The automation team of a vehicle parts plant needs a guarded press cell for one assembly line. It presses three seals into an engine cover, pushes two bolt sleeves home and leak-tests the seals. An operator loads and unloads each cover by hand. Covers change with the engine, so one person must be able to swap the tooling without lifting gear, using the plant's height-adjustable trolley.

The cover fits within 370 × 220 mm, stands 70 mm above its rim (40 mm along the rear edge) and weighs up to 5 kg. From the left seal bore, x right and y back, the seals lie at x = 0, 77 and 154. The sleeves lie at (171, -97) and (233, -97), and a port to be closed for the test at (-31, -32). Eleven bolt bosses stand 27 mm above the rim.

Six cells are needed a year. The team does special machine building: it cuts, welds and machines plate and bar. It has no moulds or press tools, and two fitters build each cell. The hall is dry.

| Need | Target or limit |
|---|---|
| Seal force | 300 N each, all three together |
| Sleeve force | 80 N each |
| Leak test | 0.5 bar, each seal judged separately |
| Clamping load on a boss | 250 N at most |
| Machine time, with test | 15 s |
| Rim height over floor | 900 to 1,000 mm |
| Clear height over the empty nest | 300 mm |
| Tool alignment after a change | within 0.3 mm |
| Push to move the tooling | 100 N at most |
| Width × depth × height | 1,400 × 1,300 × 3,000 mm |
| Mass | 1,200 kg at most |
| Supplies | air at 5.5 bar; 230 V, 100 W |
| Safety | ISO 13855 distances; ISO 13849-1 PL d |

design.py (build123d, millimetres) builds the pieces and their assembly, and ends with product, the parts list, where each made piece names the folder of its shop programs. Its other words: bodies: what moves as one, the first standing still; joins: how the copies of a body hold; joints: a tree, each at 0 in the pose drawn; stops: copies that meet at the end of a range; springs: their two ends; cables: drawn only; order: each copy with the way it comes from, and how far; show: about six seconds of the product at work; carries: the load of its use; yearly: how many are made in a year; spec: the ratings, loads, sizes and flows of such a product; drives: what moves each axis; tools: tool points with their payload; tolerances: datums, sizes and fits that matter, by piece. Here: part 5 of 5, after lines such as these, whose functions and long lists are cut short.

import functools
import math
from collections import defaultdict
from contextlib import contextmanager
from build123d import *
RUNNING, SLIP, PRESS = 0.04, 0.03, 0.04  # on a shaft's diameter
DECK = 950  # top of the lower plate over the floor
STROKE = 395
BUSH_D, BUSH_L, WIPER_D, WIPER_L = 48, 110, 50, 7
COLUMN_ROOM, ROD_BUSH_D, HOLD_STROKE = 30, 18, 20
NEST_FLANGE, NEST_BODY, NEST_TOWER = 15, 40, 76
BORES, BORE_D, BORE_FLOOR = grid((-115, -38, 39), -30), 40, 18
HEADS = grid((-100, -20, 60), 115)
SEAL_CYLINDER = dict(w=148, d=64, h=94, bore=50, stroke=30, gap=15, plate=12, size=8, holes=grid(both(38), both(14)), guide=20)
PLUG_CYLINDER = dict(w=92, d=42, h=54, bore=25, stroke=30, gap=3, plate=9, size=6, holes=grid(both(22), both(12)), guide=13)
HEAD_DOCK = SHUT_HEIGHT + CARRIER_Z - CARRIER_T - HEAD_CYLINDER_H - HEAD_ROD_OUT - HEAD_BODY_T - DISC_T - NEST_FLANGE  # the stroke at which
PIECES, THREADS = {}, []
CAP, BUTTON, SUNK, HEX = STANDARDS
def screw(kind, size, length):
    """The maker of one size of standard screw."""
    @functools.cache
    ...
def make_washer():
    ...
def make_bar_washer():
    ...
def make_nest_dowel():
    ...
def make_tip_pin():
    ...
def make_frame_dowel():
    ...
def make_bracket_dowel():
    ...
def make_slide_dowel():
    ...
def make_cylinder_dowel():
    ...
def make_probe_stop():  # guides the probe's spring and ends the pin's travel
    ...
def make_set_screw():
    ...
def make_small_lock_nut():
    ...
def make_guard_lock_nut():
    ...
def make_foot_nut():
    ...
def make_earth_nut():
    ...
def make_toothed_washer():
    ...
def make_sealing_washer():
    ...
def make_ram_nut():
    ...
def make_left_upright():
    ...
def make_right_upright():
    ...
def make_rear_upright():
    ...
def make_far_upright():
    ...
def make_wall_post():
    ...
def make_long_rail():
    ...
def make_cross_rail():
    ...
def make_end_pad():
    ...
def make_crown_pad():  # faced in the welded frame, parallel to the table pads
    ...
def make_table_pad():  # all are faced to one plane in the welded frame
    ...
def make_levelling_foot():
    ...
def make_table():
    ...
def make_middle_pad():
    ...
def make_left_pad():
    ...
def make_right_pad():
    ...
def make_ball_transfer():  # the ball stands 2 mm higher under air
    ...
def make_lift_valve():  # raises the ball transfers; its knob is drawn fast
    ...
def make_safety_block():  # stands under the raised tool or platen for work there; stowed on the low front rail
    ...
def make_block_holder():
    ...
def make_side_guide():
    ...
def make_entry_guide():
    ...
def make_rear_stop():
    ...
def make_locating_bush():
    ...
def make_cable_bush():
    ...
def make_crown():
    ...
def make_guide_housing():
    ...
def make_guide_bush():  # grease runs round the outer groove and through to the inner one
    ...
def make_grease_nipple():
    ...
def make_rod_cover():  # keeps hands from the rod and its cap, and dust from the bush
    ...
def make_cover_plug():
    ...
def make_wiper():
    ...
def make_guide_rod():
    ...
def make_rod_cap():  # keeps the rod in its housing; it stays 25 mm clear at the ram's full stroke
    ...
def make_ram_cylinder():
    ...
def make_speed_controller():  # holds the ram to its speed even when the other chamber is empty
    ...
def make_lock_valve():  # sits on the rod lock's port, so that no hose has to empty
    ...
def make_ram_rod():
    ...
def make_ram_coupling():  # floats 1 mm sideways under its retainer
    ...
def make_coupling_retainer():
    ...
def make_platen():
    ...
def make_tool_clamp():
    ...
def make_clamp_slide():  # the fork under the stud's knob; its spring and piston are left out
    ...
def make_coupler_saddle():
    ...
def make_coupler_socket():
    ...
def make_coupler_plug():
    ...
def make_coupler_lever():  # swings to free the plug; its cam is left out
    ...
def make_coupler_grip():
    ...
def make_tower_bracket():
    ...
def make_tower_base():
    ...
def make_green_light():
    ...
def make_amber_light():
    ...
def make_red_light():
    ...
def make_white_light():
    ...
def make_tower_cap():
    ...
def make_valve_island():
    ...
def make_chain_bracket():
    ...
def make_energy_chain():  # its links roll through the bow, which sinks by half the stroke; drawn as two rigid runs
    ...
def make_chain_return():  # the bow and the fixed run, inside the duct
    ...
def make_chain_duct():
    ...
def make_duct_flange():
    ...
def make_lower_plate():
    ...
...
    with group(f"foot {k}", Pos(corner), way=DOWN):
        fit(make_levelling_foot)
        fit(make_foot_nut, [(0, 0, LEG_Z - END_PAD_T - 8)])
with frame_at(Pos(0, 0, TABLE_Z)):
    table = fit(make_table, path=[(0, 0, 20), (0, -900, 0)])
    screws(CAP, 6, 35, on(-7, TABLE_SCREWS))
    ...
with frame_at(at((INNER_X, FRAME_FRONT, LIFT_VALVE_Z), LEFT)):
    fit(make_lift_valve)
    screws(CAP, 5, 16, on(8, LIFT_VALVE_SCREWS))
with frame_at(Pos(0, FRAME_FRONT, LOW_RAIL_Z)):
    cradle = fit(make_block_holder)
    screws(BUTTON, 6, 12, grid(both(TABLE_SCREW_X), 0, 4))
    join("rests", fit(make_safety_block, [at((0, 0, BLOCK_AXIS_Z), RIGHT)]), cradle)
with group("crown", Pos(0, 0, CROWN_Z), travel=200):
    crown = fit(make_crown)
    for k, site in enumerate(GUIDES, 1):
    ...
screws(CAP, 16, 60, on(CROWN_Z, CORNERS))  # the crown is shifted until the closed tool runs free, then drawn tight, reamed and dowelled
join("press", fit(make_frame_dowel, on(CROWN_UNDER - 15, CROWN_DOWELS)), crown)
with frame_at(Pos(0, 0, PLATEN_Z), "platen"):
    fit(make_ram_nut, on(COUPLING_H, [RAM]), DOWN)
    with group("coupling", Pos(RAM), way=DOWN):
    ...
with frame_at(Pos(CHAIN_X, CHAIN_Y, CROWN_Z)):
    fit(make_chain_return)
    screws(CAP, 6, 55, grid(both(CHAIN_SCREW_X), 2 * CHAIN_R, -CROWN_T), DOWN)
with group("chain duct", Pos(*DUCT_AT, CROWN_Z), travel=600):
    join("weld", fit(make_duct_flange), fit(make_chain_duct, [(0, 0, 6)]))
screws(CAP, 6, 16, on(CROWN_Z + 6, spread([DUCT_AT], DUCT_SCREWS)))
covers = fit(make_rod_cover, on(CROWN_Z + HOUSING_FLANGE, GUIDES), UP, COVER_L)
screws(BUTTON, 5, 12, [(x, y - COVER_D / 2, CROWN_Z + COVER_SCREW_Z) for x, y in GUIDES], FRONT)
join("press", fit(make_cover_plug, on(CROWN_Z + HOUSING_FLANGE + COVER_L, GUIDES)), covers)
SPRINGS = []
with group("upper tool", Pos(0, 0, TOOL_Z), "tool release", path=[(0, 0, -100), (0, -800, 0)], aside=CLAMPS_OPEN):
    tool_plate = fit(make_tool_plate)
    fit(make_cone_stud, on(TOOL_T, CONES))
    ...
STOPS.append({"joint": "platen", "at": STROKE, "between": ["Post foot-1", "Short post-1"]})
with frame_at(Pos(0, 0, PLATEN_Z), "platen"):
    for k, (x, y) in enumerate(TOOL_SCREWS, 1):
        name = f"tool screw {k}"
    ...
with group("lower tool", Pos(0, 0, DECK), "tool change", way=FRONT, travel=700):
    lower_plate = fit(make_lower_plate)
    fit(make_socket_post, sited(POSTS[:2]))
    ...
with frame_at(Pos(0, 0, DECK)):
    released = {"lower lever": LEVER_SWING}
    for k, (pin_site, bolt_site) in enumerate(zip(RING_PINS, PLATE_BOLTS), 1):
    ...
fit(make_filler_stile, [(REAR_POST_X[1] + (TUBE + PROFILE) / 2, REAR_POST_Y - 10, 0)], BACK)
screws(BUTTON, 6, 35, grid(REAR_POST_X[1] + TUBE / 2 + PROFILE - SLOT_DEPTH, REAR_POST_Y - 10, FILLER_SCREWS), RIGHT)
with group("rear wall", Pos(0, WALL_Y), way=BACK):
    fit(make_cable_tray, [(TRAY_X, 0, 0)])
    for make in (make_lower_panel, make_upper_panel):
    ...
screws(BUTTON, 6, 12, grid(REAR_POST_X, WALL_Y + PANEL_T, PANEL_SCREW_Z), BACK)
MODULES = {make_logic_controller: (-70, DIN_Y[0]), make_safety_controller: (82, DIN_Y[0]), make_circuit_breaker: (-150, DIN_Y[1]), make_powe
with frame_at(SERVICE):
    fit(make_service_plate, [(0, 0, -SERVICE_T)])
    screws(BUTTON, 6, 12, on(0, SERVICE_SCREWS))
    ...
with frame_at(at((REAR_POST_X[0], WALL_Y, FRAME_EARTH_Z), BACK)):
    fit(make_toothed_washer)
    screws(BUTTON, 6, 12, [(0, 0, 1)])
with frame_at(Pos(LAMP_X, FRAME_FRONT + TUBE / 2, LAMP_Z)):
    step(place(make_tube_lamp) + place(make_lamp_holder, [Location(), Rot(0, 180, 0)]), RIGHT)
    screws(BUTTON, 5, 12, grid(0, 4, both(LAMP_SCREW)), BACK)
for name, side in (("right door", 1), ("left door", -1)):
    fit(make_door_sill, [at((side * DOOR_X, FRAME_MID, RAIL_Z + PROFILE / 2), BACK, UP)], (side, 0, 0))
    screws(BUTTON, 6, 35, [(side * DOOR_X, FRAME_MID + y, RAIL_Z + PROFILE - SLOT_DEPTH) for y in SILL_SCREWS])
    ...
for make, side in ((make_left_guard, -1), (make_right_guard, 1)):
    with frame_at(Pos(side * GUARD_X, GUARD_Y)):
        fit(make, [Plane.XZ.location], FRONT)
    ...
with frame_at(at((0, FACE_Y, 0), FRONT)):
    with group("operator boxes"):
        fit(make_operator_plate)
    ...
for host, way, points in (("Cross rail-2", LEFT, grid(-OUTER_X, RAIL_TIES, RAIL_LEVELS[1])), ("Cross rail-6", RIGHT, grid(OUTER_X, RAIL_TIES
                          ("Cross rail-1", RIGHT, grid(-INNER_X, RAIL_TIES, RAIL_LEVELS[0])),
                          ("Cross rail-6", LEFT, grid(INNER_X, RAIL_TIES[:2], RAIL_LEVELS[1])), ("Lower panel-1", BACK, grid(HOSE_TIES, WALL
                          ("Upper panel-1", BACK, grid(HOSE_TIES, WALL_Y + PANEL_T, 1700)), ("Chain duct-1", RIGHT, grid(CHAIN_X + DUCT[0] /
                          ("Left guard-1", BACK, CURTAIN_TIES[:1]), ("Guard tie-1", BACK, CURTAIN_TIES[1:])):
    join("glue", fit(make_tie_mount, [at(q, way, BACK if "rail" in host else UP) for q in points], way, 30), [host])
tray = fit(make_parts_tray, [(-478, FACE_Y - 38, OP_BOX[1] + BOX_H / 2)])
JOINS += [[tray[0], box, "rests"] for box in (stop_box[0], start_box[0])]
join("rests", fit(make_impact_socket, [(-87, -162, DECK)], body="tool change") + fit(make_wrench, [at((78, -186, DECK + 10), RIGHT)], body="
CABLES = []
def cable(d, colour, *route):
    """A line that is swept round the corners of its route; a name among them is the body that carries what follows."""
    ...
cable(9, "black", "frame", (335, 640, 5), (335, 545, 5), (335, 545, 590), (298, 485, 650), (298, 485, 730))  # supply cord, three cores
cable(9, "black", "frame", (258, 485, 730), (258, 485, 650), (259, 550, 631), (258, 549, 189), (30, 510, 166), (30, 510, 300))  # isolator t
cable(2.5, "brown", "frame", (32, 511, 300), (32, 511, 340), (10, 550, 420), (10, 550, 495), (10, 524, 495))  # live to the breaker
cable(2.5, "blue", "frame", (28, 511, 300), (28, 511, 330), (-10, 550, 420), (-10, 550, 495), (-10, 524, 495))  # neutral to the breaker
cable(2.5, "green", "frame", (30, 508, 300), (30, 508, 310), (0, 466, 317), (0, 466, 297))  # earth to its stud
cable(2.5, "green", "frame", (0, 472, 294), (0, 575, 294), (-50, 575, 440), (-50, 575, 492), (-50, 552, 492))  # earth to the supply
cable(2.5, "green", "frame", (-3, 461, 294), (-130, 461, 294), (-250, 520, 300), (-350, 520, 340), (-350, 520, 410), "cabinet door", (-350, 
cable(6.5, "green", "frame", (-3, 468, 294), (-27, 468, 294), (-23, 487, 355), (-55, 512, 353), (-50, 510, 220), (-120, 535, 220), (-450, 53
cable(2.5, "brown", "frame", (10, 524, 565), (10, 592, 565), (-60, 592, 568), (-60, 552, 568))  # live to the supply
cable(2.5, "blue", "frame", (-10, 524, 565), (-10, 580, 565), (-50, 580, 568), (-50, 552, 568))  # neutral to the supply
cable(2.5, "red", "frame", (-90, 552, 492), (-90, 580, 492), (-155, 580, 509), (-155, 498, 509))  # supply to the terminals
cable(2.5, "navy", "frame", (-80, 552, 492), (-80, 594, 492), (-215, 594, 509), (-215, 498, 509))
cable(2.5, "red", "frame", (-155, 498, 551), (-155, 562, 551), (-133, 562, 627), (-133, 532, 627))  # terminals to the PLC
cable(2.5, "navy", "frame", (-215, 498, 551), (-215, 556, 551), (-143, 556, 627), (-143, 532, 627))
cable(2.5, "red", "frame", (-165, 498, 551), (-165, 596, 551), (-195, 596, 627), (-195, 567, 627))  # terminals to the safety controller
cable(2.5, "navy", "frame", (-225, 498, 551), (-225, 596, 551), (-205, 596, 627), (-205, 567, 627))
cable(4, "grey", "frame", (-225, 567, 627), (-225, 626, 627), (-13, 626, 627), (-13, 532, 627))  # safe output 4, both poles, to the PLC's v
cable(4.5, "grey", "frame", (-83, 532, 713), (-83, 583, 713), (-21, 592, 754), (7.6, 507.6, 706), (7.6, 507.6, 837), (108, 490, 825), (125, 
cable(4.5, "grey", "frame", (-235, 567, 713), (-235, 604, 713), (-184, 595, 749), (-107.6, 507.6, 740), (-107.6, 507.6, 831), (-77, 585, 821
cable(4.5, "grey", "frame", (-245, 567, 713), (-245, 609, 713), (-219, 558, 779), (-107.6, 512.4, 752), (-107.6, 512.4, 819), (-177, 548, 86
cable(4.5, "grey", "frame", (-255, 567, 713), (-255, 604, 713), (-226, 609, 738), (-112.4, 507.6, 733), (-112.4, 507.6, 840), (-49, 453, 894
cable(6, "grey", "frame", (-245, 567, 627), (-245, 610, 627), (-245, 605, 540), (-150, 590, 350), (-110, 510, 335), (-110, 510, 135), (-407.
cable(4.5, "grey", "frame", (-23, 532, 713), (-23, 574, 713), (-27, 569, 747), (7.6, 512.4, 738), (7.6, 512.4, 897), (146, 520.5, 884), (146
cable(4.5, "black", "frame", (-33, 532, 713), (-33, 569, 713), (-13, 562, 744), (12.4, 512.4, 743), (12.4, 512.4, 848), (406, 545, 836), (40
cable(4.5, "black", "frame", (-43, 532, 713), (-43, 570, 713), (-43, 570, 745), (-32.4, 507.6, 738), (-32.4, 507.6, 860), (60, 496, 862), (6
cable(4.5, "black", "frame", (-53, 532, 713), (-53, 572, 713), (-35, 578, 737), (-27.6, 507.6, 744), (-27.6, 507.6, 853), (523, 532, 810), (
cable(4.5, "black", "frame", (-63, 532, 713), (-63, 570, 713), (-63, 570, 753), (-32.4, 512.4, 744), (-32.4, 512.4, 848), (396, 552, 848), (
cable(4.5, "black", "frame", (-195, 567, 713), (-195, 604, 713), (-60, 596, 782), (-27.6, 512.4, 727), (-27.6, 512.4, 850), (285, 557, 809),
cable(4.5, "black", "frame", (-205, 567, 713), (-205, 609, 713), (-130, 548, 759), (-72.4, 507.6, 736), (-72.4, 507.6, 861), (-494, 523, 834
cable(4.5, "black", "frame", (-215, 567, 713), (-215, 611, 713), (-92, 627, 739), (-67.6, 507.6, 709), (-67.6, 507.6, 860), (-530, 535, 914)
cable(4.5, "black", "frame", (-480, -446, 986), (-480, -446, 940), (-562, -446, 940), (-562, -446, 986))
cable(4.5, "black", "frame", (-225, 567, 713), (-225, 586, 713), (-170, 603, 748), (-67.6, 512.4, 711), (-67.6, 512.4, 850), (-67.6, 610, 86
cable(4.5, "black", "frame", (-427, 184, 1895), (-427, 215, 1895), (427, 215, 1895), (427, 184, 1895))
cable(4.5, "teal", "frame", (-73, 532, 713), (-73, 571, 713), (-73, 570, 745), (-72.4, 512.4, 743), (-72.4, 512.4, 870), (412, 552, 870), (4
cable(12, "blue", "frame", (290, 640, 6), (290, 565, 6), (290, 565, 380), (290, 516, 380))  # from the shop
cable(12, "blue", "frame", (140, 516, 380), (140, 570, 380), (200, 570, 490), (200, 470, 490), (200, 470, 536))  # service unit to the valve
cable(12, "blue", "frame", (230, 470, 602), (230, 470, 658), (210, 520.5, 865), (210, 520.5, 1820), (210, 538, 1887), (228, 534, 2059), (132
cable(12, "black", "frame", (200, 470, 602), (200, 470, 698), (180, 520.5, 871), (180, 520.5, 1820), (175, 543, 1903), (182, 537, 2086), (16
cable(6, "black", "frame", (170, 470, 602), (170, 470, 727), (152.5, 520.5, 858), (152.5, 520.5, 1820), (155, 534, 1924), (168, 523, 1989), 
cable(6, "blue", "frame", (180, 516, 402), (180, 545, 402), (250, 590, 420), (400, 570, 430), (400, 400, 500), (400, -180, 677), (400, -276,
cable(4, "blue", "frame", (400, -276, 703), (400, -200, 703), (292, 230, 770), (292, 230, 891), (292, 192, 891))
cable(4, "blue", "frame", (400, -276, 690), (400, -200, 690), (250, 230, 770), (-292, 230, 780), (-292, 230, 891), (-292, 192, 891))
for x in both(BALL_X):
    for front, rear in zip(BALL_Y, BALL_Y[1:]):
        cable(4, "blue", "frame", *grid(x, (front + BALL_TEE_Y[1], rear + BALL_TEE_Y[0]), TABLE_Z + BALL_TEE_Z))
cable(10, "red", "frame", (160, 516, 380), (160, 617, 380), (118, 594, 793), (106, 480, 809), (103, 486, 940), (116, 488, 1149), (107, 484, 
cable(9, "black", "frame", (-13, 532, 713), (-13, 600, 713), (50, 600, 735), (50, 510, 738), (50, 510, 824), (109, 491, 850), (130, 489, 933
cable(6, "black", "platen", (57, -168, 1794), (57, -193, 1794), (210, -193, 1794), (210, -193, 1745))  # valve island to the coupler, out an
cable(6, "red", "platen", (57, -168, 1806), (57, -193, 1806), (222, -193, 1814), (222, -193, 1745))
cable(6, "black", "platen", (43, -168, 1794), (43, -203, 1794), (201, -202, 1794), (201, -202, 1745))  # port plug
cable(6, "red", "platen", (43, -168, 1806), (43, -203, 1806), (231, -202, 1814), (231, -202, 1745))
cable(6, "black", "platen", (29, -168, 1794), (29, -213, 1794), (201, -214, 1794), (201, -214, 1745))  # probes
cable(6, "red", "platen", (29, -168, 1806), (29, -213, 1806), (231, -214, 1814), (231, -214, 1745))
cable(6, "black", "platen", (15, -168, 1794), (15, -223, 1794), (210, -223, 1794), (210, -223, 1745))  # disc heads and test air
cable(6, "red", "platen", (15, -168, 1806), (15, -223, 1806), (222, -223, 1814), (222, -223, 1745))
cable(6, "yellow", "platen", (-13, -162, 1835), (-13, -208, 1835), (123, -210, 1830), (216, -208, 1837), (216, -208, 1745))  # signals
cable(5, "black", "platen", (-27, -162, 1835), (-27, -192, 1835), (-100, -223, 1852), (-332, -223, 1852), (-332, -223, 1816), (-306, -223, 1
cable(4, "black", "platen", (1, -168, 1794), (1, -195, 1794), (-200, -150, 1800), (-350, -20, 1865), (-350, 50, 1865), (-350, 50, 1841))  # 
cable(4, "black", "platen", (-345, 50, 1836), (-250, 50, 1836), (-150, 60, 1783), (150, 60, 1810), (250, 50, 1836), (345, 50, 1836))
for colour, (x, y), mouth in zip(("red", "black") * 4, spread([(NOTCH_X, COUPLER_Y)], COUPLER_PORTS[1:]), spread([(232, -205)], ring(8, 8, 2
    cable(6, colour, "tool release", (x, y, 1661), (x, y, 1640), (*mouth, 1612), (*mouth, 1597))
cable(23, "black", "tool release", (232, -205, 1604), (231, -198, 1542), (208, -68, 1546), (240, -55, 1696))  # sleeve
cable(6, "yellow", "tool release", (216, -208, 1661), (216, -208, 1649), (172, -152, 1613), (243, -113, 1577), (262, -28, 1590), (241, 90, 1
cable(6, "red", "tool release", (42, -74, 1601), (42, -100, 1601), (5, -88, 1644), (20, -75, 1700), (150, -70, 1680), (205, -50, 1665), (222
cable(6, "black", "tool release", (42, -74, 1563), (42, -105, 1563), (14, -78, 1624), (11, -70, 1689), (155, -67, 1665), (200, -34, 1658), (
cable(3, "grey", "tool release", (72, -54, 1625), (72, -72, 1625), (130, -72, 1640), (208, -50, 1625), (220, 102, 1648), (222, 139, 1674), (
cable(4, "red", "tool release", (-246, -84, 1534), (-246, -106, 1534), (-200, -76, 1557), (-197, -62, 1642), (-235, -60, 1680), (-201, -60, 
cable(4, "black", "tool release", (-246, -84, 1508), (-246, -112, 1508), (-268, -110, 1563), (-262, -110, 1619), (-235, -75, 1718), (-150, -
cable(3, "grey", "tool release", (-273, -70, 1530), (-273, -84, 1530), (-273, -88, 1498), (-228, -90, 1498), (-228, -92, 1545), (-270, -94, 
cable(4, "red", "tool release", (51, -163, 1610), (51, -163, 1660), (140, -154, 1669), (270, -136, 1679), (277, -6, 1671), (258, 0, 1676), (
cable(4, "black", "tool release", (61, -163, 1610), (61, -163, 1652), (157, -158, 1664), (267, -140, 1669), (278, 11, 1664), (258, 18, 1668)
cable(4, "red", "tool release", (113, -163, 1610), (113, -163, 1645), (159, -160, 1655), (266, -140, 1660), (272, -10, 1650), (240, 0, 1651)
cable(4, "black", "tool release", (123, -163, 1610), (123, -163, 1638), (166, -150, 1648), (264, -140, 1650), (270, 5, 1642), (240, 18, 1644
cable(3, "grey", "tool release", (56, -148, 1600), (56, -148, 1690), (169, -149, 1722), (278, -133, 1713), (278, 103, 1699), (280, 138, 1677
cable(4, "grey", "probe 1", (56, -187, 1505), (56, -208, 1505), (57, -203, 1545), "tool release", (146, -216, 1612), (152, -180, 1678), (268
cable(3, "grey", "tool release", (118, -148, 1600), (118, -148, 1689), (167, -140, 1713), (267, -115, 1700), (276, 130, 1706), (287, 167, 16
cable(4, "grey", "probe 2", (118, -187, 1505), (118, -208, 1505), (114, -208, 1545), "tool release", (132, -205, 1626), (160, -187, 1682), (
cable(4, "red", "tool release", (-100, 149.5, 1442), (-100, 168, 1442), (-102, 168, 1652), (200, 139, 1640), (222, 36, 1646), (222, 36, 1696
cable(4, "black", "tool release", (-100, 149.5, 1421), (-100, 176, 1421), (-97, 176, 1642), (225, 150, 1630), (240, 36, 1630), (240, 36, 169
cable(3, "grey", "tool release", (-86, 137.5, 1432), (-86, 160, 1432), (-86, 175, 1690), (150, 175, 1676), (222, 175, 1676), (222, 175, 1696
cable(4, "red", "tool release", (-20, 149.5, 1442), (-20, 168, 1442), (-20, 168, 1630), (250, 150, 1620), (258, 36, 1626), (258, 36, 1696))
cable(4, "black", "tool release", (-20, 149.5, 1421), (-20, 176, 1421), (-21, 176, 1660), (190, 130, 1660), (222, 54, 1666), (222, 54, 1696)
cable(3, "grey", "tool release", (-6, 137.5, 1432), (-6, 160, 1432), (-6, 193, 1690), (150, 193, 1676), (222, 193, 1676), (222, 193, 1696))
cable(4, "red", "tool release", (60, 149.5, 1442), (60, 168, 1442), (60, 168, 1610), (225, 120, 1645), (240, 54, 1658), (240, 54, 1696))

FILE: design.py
cable(4, "black", "tool release", (60, 149.5, 1421), (60, 174, 1421), (56, 176, 1601), (247, 122, 1642), (258, 54, 1665), (258, 54, 1696))
cable(3, "grey", "tool release", (74, 137.5, 1432), (74, 160, 1432), (76, 211, 1690), (160, 211, 1676), (222, 211, 1676), (222, 211, 1696))

# Upper tool: test air, pressure switches and latch switches.
cable(6, "red", "tool release", (-290, -49, 1638), (-290, -49, 1694), (-213, -71, 1707), (114, -58, 1706), (191, -48, 1636), (215, -15, 1642), (222, 18, 1646), (222, 18, 1696))  # the disc heads' line feeds the test manifold
cable(4, "black", "tool release", (-290, -62, 1638), (-290, -62, 1670), (-250, -30, 1700), (-232, 157, 1705), (150, 157, 1672), (222, 157, 1672), (222, 157, 1696))
cable(6, "blue", "tool release", (-270, -39, 1603), (-245, -39, 1603), (-240, 60, 1560), (-240, 185, 1462), "head 1", (-141, 190, 1412), (-100, 190, 1403), (-100, 152, 1403))  # manifold to the disc heads
cable(6, "blue", "tool release", (-270, -39, 1617), (-241, -39, 1617), (-230, 61, 1560), (-242, 203, 1461), "head 2", (-141, 196, 1405), (-20, 198, 1403), (-20, 152, 1403))
cable(6, "blue", "tool release", (-270, -39, 1631), (-231, -39, 1631), (-224, 61, 1561), (-234, 208, 1466), "head 3", (-142, 204, 1397), (60, 204, 1403), (60, 152, 1403))
cable(6, "blue", "tool release", (-270, -59, 1631), (-245, -59, 1631), (-263, -118, 1675), (-269, -171, 1684), (-225, -172, 1692), (-181, -165, 1715), (-181, -189, 1715))  # manifold to the pressure switches
cable(6, "blue", "tool release", (-270, -59, 1617), (-200, -59, 1617), (-134, -69, 1611), (-137, -153, 1650), (-154, -156, 1680), (-145, -162, 1715), (-145, -189, 1715))
cable(6, "blue", "tool release", (-270, -59, 1603), (-200, -59, 1603), (-125, -65, 1570), (-122, -146, 1650), (-127, -158, 1690), (-109, -172, 1715), (-109, -189, 1715))
cable(3.5, "white", "tool release", (-189, -203, 1715), (-189, -180, 1715), (-215, -153, 1726), (-272, -153, 1726), (-270, -82, 1719), (-255, 229, 1722), (150, 229, 1676), (222, 229, 1674), (222, 229, 1696))  # pressure switch signals
cable(3.5, "white", "tool release", (-153, -203, 1715), (-153, -168, 1715), (-215, -150, 1730), (-269, -150, 1730), (-265, -71, 1722), (-250, 229, 1714), (150, 229, 1666), (240, 229, 1664), (240, 229, 1696))
cable(3.5, "white", "tool release", (-117, -203, 1715), (-117, -162, 1715), (-215, -147, 1726), (-266, -147, 1726), (-260, -71, 1714), (-245, 229, 1706), (150, 229, 1656), (258, 229, 1654), (258, 229, 1696))
cable(4, "black", "tool release", (-275, -120, 1566), (-275, -120, 1600), (-233, -125, 1691), (-229, -80, 1728), (-238, 211, 1698), (150, 211, 1662), (240, 211, 1662), (240, 211, 1696))  # latch switches
cable(4, "black", "tool release", (-275, 80, 1566), (-275, 80, 1681), (-217, 193, 1691), (136, 198, 1646), (240, 193, 1662), (240, 193, 1696))
cable(4, "black", "tool release", (275, -120, 1566), (275, -120, 1574), (281.4, -120, 1593), (281.4, -120, 1605), (271, -48, 1673), (277, 18, 1630), (269, 156, 1650), (240, 157, 1652), (240, 157, 1696))
cable(4, "black", "tool release", (275, 80, 1566), (275, 80, 1600), (281.4, 80, 1640), (281.4, 80, 1700), (290, 130, 1690), (285, 175, 1660), (240, 175, 1658), (240, 175, 1696))

# Lower tool: sensors to the junction block, and on to the coupler.
cable(5, "black", "tool change", (-307, 223, 1038), (-307, 223, 1083), (-232, 222, 1065), (-205, 233, 964), (-160, 233, 964), (190, 233, 964), (350, 232, 964), (382, 160, 1010), (382, 90, 1030), (372, 85, 1094), (372, 117, 1094))  # outside the rear post and its latch
cable(4, "black", "tool change", (-289, 223, 1038), (-289, 223, 1071), (-231, 230, 1065), (-202, 237.5, 954.5), (-160, 232.5, 959.5), (190, 232.5, 959.5), (275, 178, 958), (275, 130, 964), (275, 87, 964))
cable(4, "black", "tool change", (-307, 201, 1038), (-307, 201, 1081), (-223, 231, 1079), (-198, 231, 966), (-162, 234, 974), (190, 230, 980), (253, 175, 958), (237, 62, 963), (300, 52, 959), (299, 24, 969), (276, 24, 969))
cable(4, "black", "tool change", (-289, 201, 1038), (-289, 201, 1063), (-262, 227, 1058), (-208, 213, 970), (-160, 217, 958), (181, 210, 965), (243, 179, 957), (230, 85, 968), (311, 48, 967), (313, -16, 969), (276, -16, 969))
cable(4, "black", "tool change", (-307, 179, 1038), (-307, 179, 1083), (-247, 212, 1065), (-199, 226, 963), (-161, 228, 960), (191, 226, 962), (282, 188, 978), (337, 136, 964), (336, -48, 952), (275, -70, 964), (275, -113, 964))
cable(4, "black", "tool change", (-289, 179, 1038), (-289, 179, 1082), (-253, 221, 1080), (-247, 212, 961), (-246, 151, 962), (-275, 120, 964), (-275, 87, 964))
cable(4, "black", "tool change", (-307, 157, 1038), (-307, 157, 1083), (-244, 196, 1077), (-239, 215, 970), (-243, 44, 977), (-301, -15, 956), (-301, -74, 964), (-275, -88, 964), (-275, -113, 964))
cable(4, "black", "tool change", (-289, 157, 1038), (-289, 157, 1073), (-241, 212, 1066), (-241, 211, 961), (-233, 39, 960), (-291, -21, 956), (-292, -58, 969), (-270, -58, 969))


def copies(make):
    return [where * make() for where in PLACES[make.name]]


if __name__ == "__main__":
    assembly = Compound(children=[
        *copies(make_far_upright),  # Far upright
        *copies(make_left_upright),  # Left upright
        *copies(make_cross_rail),  # Cross rail
        *copies(make_long_rail),  # Long rail
        *copies(make_right_upright),  # Right upright
        *copies(make_rear_upright),  # Rear upright
        *copies(make_wall_post),  # Wall post
        *copies(make_end_pad),  # End pad
        *copies(make_crown_pad),  # Crown pad
        *copies(make_table_pad),  # Table pad
        *copies(make_levelling_foot),  # Levelling foot
        *copies(make_foot_nut),  # Foot nut
        *copies(make_table),  # Table
        *copies(make_frame_dowel),  # Frame dowel
        *copies(make_ball_transfer),  # Ball transfer
        *copies(make_locating_bush),  # Locating bush
        *copies(make_cable_bush),  # Cable bush
        *copies(make_middle_pad),  # Middle pad
        *copies(make_left_pad),  # Left pad
        *copies(make_right_pad),  # Right pad
        *copies(make_side_guide),  # Side guide
        *copies(make_bar_washer),  # Bar washer
        *copies(make_entry_guide),  # Entry guide
        *copies(make_rear_stop),  # Rear stop
        *copies(make_reader_post),  # Reader post
        *copies(make_code_reader),  # Code reader
        *copies(make_hood_back),  # Hood back
        *copies(make_reader_hood),  # Reader hood
        *copies(make_stand_foot),  # Stand foot
        *copies(make_stand_side),  # Stand side
        *copies(make_stand_face),  # Stand face
        *copies(make_coupler_socket),  # Coupler socket
        *copies(make_coupler_lever),  # Coupler lever
        *copies(make_coupler_grip),  # Coupler grip
        *copies(make_coupler_plug),  # Coupler plug
        *copies(make_lift_valve),  # Lift valve
        *copies(make_block_holder),  # Block holder
        *copies(make_safety_block),  # Safety block
        *copies(make_crown),  # Crown
        *copies(make_guide_housing),  # Guide housing
        *copies(make_guide_bush),  # Guide bush
        *copies(make_wiper),  # Wiper
        *copies(make_grease_nipple),  # Grease nipple
        *copies(make_ram_cylinder),  # Ram cylinder
        *copies(make_ram_rod),  # Ram rod
        *copies(make_speed_controller),  # Speed controller
        *copies(make_lock_valve),  # Lock valve
        *copies(make_door_switch),  # Door switch
        *copies(make_ram_nut),  # Ram nut
        *copies(make_ram_coupling),  # Ram coupling
        *copies(make_coupling_retainer),  # Coupling retainer
        *copies(make_guide_rod),  # Guide rod
        *copies(make_rod_cap),  # Rod cap
        *copies(make_platen),  # Platen
        *copies(make_tool_clamp),  # Tool clamp
        *copies(make_clamp_slide),  # Clamp slide
        *copies(make_valve_island),  # Valve island
        *copies(make_tower_bracket),  # Tower bracket
        *copies(make_tower_base),  # Tower base
        *copies(make_green_light),  # Green light
        *copies(make_amber_light),  # Amber light
        *copies(make_red_light),  # Red light
        *copies(make_white_light),  # White light
        *copies(make_tower_cap),  # Tower cap
        *copies(make_chain_bracket),  # Chain bracket
        *copies(make_energy_chain),  # Energy chain
        *copies(make_chain_return),  # Chain return
        *copies(make_duct_flange),  # Duct flange
        *copies(make_chain_duct),  # Chain duct
        *copies(make_rod_cover),  # Rod cover
        *copies(make_cover_plug),  # Cover plug
        *copies(make_tool_plate),  # Tool plate
        *copies(make_cone_stud),  # Cone stud
        *copies(make_hold_down_column),  # Hold down column
        *copies(make_hold_down_bush),  # Hold down bush
        *copies(make_hold_down_rod),  # Hold down rod
        *copies(make_rod_washer),  # Rod washer
        *copies(make_hold_down_spring),  # Hold down spring
        *copies(make_rod_collar),  # Rod collar
        *copies(make_bracket_flange),  # Bracket flange
        *copies(make_left_web),  # Left web
        *copies(make_bracket_rib),  # Bracket rib
        *copies(make_bracket_dowel),  # Bracket dowel
        *copies(make_right_web),  # Right web
        *copies(make_cylinder_dowel),  # Cylinder dowel
        *copies(make_seal_pillar),  # Seal pillar
        *copies(make_seal_cylinder),  # Seal cylinder
        *copies(make_seal_slide),  # Seal slide
        *copies(make_sub_plate),  # Sub plate
        *copies(make_slide_dowel),  # Slide dowel
        *copies(make_seal_mandrel),  # Seal mandrel
        *copies(make_mandrel_nose),  # Mandrel nose
        *copies(make_plug_adapter),  # Plug adapter
        *copies(make_plug_cylinder),  # Plug cylinder
        *copies(make_plug_slide),  # Plug slide
        *copies(make_plug_arm),  # Plug arm
        *copies(make_port_plug),  # Port plug
        *copies(make_plug_tip),  # Plug tip
        *copies(make_test_manifold),  # Test manifold
        *copies(make_probe_cylinder),  # Probe cylinder
        *copies(make_probe_slide),  # Probe slide
        *copies(make_probe_flag),  # Probe flag
        *copies(make_probe_block),  # Probe block
        *copies(make_angle_sensor),  # Angle sensor
        *copies(make_probe_holder),  # Probe holder
        *copies(make_probe_pin),  # Probe pin

        *copies(make_probe_spring),  # Probe spring
        *copies(make_probe_cap),  # Probe cap
        *copies(make_probe_stop),  # Probe stop
        *copies(make_head_hanger),  # Head hanger
        *copies(make_head_carrier),  # Head carrier
        *copies(make_setting_stub),  # Setting stub
        *copies(make_setting_collar),  # Setting collar
        *copies(make_head_cylinder),  # Head cylinder
        *copies(make_head_piston),  # Head piston
        *copies(make_head_body),  # Head body
        *copies(make_air_fitting),  # Air fitting
        *copies(make_head_o_ring),  # Head o ring
        *copies(make_head_disc),  # Head disc
        *copies(make_vented_screw),  # Vented screw
        *copies(make_switch_bracket),  # Switch bracket
        *copies(make_pressure_switch),  # Pressure switch
        *copies(make_switch_display),  # Switch display
        *copies(make_tool_junction_box),  # Tool junction box
        *copies(make_air_distributor),  # Air distributor
        *copies(make_tie_mount),  # Tie mount
        *copies(make_long_post),  # Long post
        *copies(make_pin_foot),  # Pin foot
        *copies(make_set_screw),  # Set screw
        *copies(make_tip_pin),  # Tip pin
        *copies(make_latch_switch),  # Latch switch
        *copies(make_switch_tip),  # Switch tip
        *copies(make_latch_link),  # Latch link
        *copies(make_pivot_screw),  # Pivot screw
        *copies(make_plunger_body),  # Plunger body
        *copies(make_plunger_pin),  # Plunger pin
        *copies(make_post_tie),  # Post tie
        *copies(make_post_foot),  # Post foot
        *copies(make_washer),  # Washer
        *copies(make_coupler_saddle),  # Coupler saddle
        *copies(make_lower_plate),  # Lower plate
        *copies(make_socket_post),  # Socket post
        *copies(make_short_post),  # Short post
        *copies(make_nest_dowel),  # Nest dowel
        *copies(make_nest),  # Nest
        *copies(make_channel_o_ring),  # Channel o ring
        *copies(make_bore_gasket),  # Bore gasket
        *copies(make_front_block),  # Front block
        *copies(make_right_block),  # Right block
        *copies(make_left_block),  # Left block
        *copies(make_rear_block),  # Rear block
        *copies(make_sensor_block),  # Sensor block
        *copies(make_part_sensor),  # Part sensor
        *copies(make_junction_block),  # Junction block
        *copies(make_handle),  # Handle
        *copies(make_data_plate),  # Data plate
        *copies(make_locating_pin),  # Locating pin
        *copies(make_pull_ring),  # Pull ring
        *copies(make_filler_stile),  # Filler stile
        *copies(make_cable_tray),  # Cable tray
        *copies(make_lower_panel),  # Lower panel
        *copies(make_upper_panel),  # Upper panel
        *copies(make_small_lock_nut),  # Small lock nut
        *copies(make_slot_cover),  # Slot cover
        *copies(make_service_plate),  # Service plate
        *copies(make_air_service_unit),  # Air service unit
        *copies(make_ram_valve),  # Ram valve
        *copies(make_isolator_switch),  # Isolator switch
        *copies(make_cable_gland),  # Cable gland
        *copies(make_cabinet),  # Cabinet
        *copies(make_sealing_washer),  # Sealing washer
        *copies(make_toothed_washer),  # Toothed washer
        *copies(make_earth_nut),  # Earth nut
        *copies(make_chassis_plate),  # Chassis plate
        *copies(make_top_hat_rail),  # Top hat rail
        *copies(make_logic_controller),  # Logic controller
        *copies(make_safety_controller),  # Safety controller
        *copies(make_circuit_breaker),  # Circuit breaker
        *copies(make_power_supply),  # Power supply
        *copies(make_terminal_strip),  # Terminal strip
        *copies(make_cabinet_door),  # Cabinet door
        *copies(make_tube_lamp),  # Tube lamp
        *copies(make_lamp_holder),  # Lamp holder
        *copies(make_door_sill),  # Door sill
        *copies(make_door_rail),  # Door rail
        *copies(make_hinge_stile),  # Hinge stile
        *copies(make_front_stile),  # Front stile
        *copies(make_door_handle),  # Door handle
        *copies(make_door_pane),  # Door pane
        *copies(make_pane_damper),  # Pane damper
        *copies(make_door_armature),  # Door armature
        *copies(make_fixed_leaf),  # Fixed leaf
        *copies(make_door_leaf),  # Door leaf
        *copies(make_left_guard),  # Left guard
        *copies(make_light_curtain),  # Light curtain
        *copies(make_curtain_bracket),  # Curtain bracket
        *copies(make_right_guard),  # Right guard
        *copies(make_operator_plate),  # Operator plate
        *copies(make_operator_box),  # Operator box
        *copies(make_operator_lid),  # Operator lid
        *copies(make_emergency_stop_button),  # Emergency stop button
        *copies(make_start_button),  # Start button
        *copies(make_screen_plate),  # Screen plate
        *copies(make_touch_panel),  # Touch panel
        *copies(make_guard_tie),  # Guard tie
        *copies(make_guard_lock_nut),  # Guard lock nut
        *copies(make_parts_tray),  # Parts tray
        *copies(make_impact_socket),  # Impact socket
        *copies(make_wrench),  # Wrench
        *copies(screw(BUTTON, 4, 10)),  # Button screw M4x10
        *copies(screw(BUTTON, 4, 12)),  # Button screw M4x12
        *copies(screw(BUTTON, 5, 10)),  # Button screw M5x10
        *copies(screw(BUTTON, 5, 12)),  # Button screw M5x12
        *copies(screw(BUTTON, 5, 16)),  # Button screw M5x16
        *copies(screw(BUTTON, 6, 12)),  # Button screw M6x12
        *copies(screw(BUTTON, 6, 35)),  # Button screw M6x35
        *copies(screw(CAP, 3, 8)),  # Cap screw M3x8
        *copies(screw(CAP, 4, 16)),  # Cap screw M4x16
        *copies(screw(CAP, 4, 25)),  # Cap screw M4x25
        *copies(screw(CAP, 5, 16)),  # Cap screw M5x16
        *copies(screw(CAP, 5, 20)),  # Cap screw M5x20
        *copies(screw(CAP, 5, 25)),  # Cap screw M5x25
        *copies(screw(CAP, 5, 40)),  # Cap screw M5x40
        *copies(screw(CAP, 6, 12)),  # Cap screw M6x12
        *copies(screw(CAP, 6, 16)),  # Cap screw M6x16
        *copies(screw(CAP, 6, 20)),  # Cap screw M6x20
        *copies(screw(CAP, 6, 25)),  # Cap screw M6x25
        *copies(screw(CAP, 6, 35)),  # Cap screw M6x35
        *copies(screw(CAP, 6, 55)),  # Cap screw M6x55
        *copies(screw(CAP, 8, 16)),  # Cap screw M8x16
        *copies(screw(CAP, 8, 20)),  # Cap screw M8x20
        *copies(screw(CAP, 8, 25)),  # Cap screw M8x25
        *copies(screw(CAP, 8, 40)),  # Cap screw M8x40
        *copies(screw(CAP, 8, 50)),  # Cap screw M8x50
        *copies(screw(CAP, 8, 60)),  # Cap screw M8x60
        *copies(screw(CAP, 8, 130)),  # Cap screw M8x130
        *copies(screw(CAP, 10, 45)),  # Cap screw M10x45
        *copies(screw(CAP, 12, 30)),  # Cap screw M12x30
        *copies(screw(CAP, 12, 40)),  # Cap screw M12x40
        *copies(screw(CAP, 12, 60)),  # Cap screw M12x60
        *copies(screw(CAP, 16, 60)),  # Cap screw M16x60
        *copies(screw(SUNK, 4, 12)),  # Countersunk screw M4x12
        *copies(screw(SUNK, 5, 12)),  # Countersunk screw M5x12
        *copies(screw(SUNK, 5, 25)),  # Countersunk screw M5x25
        *copies(screw(SUNK, 8, 25)),  # Countersunk screw M8x25
        *copies(screw(SUNK, 10, 30)),  # Countersunk screw M10x30
        *copies(screw(HEX, 8, 25)),  # Hex bolt M8x25
        *copies(screw(HEX, 12, 50)),  # Hex bolt M12x50
    ])

FITTING = {"seal slide": SEAL_CYLINDER["stroke"], "probe 1": PROBE_HOME, "probe 2": PROBE_HOME}
TESTING = {"port plug": PLUG_CYLINDER["stroke"], **{f"head {k}": HEAD_DOCK for k in (1, 2, 3)}}
product = {
    "name": "Automated assembly press cell",
    "yearly": 6,
    "pieces": PIECES,
    "bodies": BODIES,
    "joins": JOINS,
    "joints": JOINTS,
    "stops": STOPS,
    "springs": SPRINGS,
    "drives": DRIVES,  # the probes share one valve and the heads another; listed singly
    "tools": [{"on": "Mandrel nose-2", "at": TOOL_POINT, "payload_kg": 5}],  # the work lies in the nest, and hangs here only if it sticks

    # Rails. 230 V, 6 A: supply cord, lockable isolator, two-pole breaker, power supply; earth to the cabinet's stud, and on to supply, door and frame.
    #   24 V, 4.2 A from the power supply (3.4 A used, with the safe outputs): PLC, safety controller, touch panel, lamp, tower, code reader and all sensors.
    #   Four safe outputs of 24 V, 1 A, each switched on both poles and pulse tested: 1 and 2 the dump valve's two coils, 3 the lock valve (0.13 A each),
    #   4 the PLC's valve group and the valve island's coils (0.5 A). The three valves' switches report back before each start. Grey cables.
    #   Air, 5.5 bar from the service unit: 12 mm hoses to the ram, 10 mm through the energy chain to the valve island, 6 mm to lock valve and lift valve.
    # Ram: 5/3 valve on two PLC outputs. Rod lock: it grips when its air is off, and holds twice the 9 kN of ram and moving weight.
    # Seal slide, port plug, probes, heads: a 5/3 valve and two lines each, with a pilot check valve that keeps them up when the air is off.
    # Clamp release: the island's 3/2 valve. The island is on the fieldbus trunk.
    # Test air: manifold, disc head, the nest's port and channel, and the bore under each seal, whose lip the mandrel closes.
    # Ram sensors, code reader, touch panel, lamp: a cable each to the PLC. Tower: the island's node.
    # Cylinder and probe sensors, upper latch switches, pressure switches and test manifold: sensor hub, upper coupler, the island's node.
    # Part sensors and lower latch switches: junction block, lower coupler, PLC inputs.
    # Stop button, start button, light curtain, door switches and safety block: two channels each to the safety controller, which cuts all four outputs.
    # The stop takes 61 ms (curtain 10, controller 5, lock valve 12, lock 30, braking 4): ISO 13855 asks 122 mm, and the platen begins 126 behind the beams.
    "cables": CABLES,
    "order": ORDER,
    "tolerances": {
        # Dowel holes are reamed through both pieces once they are set; the programs ream each piece by itself
        "together": [["Lower plate", "Nest"], ["Crown", "Crown pad"], ["Table", "Table pad"], ["Table", "Long rail"], ["Table pad", "Long rail"], ["Tool plate", "Bracket flange"]],
        # The bronze bears no more than 0.04 of interference, so its seats are held close.
        "Guide housing": {"features": [{"at": [BUSH_D / 2, 0, 0], "size": [0, 0.02]}]},
        "Guide bush": {"features": [{"at": [(BUSH_D + PRESS) / 2, 0, BUSH_L / 2], "size": [0, 0.02]}]},
        "Hold down bush": {"features": [{"at": [(ROD_BUSH_D + PRESS) / 2, 0, -10], "size": "js6"}]},
    },
    # The ram and the moving weight close on the posts; on work that lies askew, the ram's whole force goes into the nest.
    "carries": [{"on": ["Socket post-1", "Socket post-2", "Short post-1", "Short post-2"], "newtons": 9000}, {"on": ["Nest-1"], "newtons": 6700}],
    "show": [
        {"light": True, "seconds": 0.3},
        {"move": {"platen": STROKE - 20}, "seconds": 2},
        {"move": {"platen": STROKE}, "seconds": 0.4},
        {"move": FITTING, "seconds": 0.6},
        {"move": TESTING, "seconds": 0.5},
        {"move": dict.fromkeys(FITTING | TESTING, 0), "seconds": 0.6},
        {"move": {"platen": 0}, "seconds": 2.2},
    ],
    "spec": {
        "grams": 1050000,
        "volts": 230,
        "watts": 100,
        "flows": [{"of": "air", "bar": 0.5, "in": [*head, DECK + NEST_FLANGE - 2], "out": [*bore, DECK + BORE_FLOOR - 2], "bore": 2} for head, bore in zip(HEADS, BORES)],
    },
}
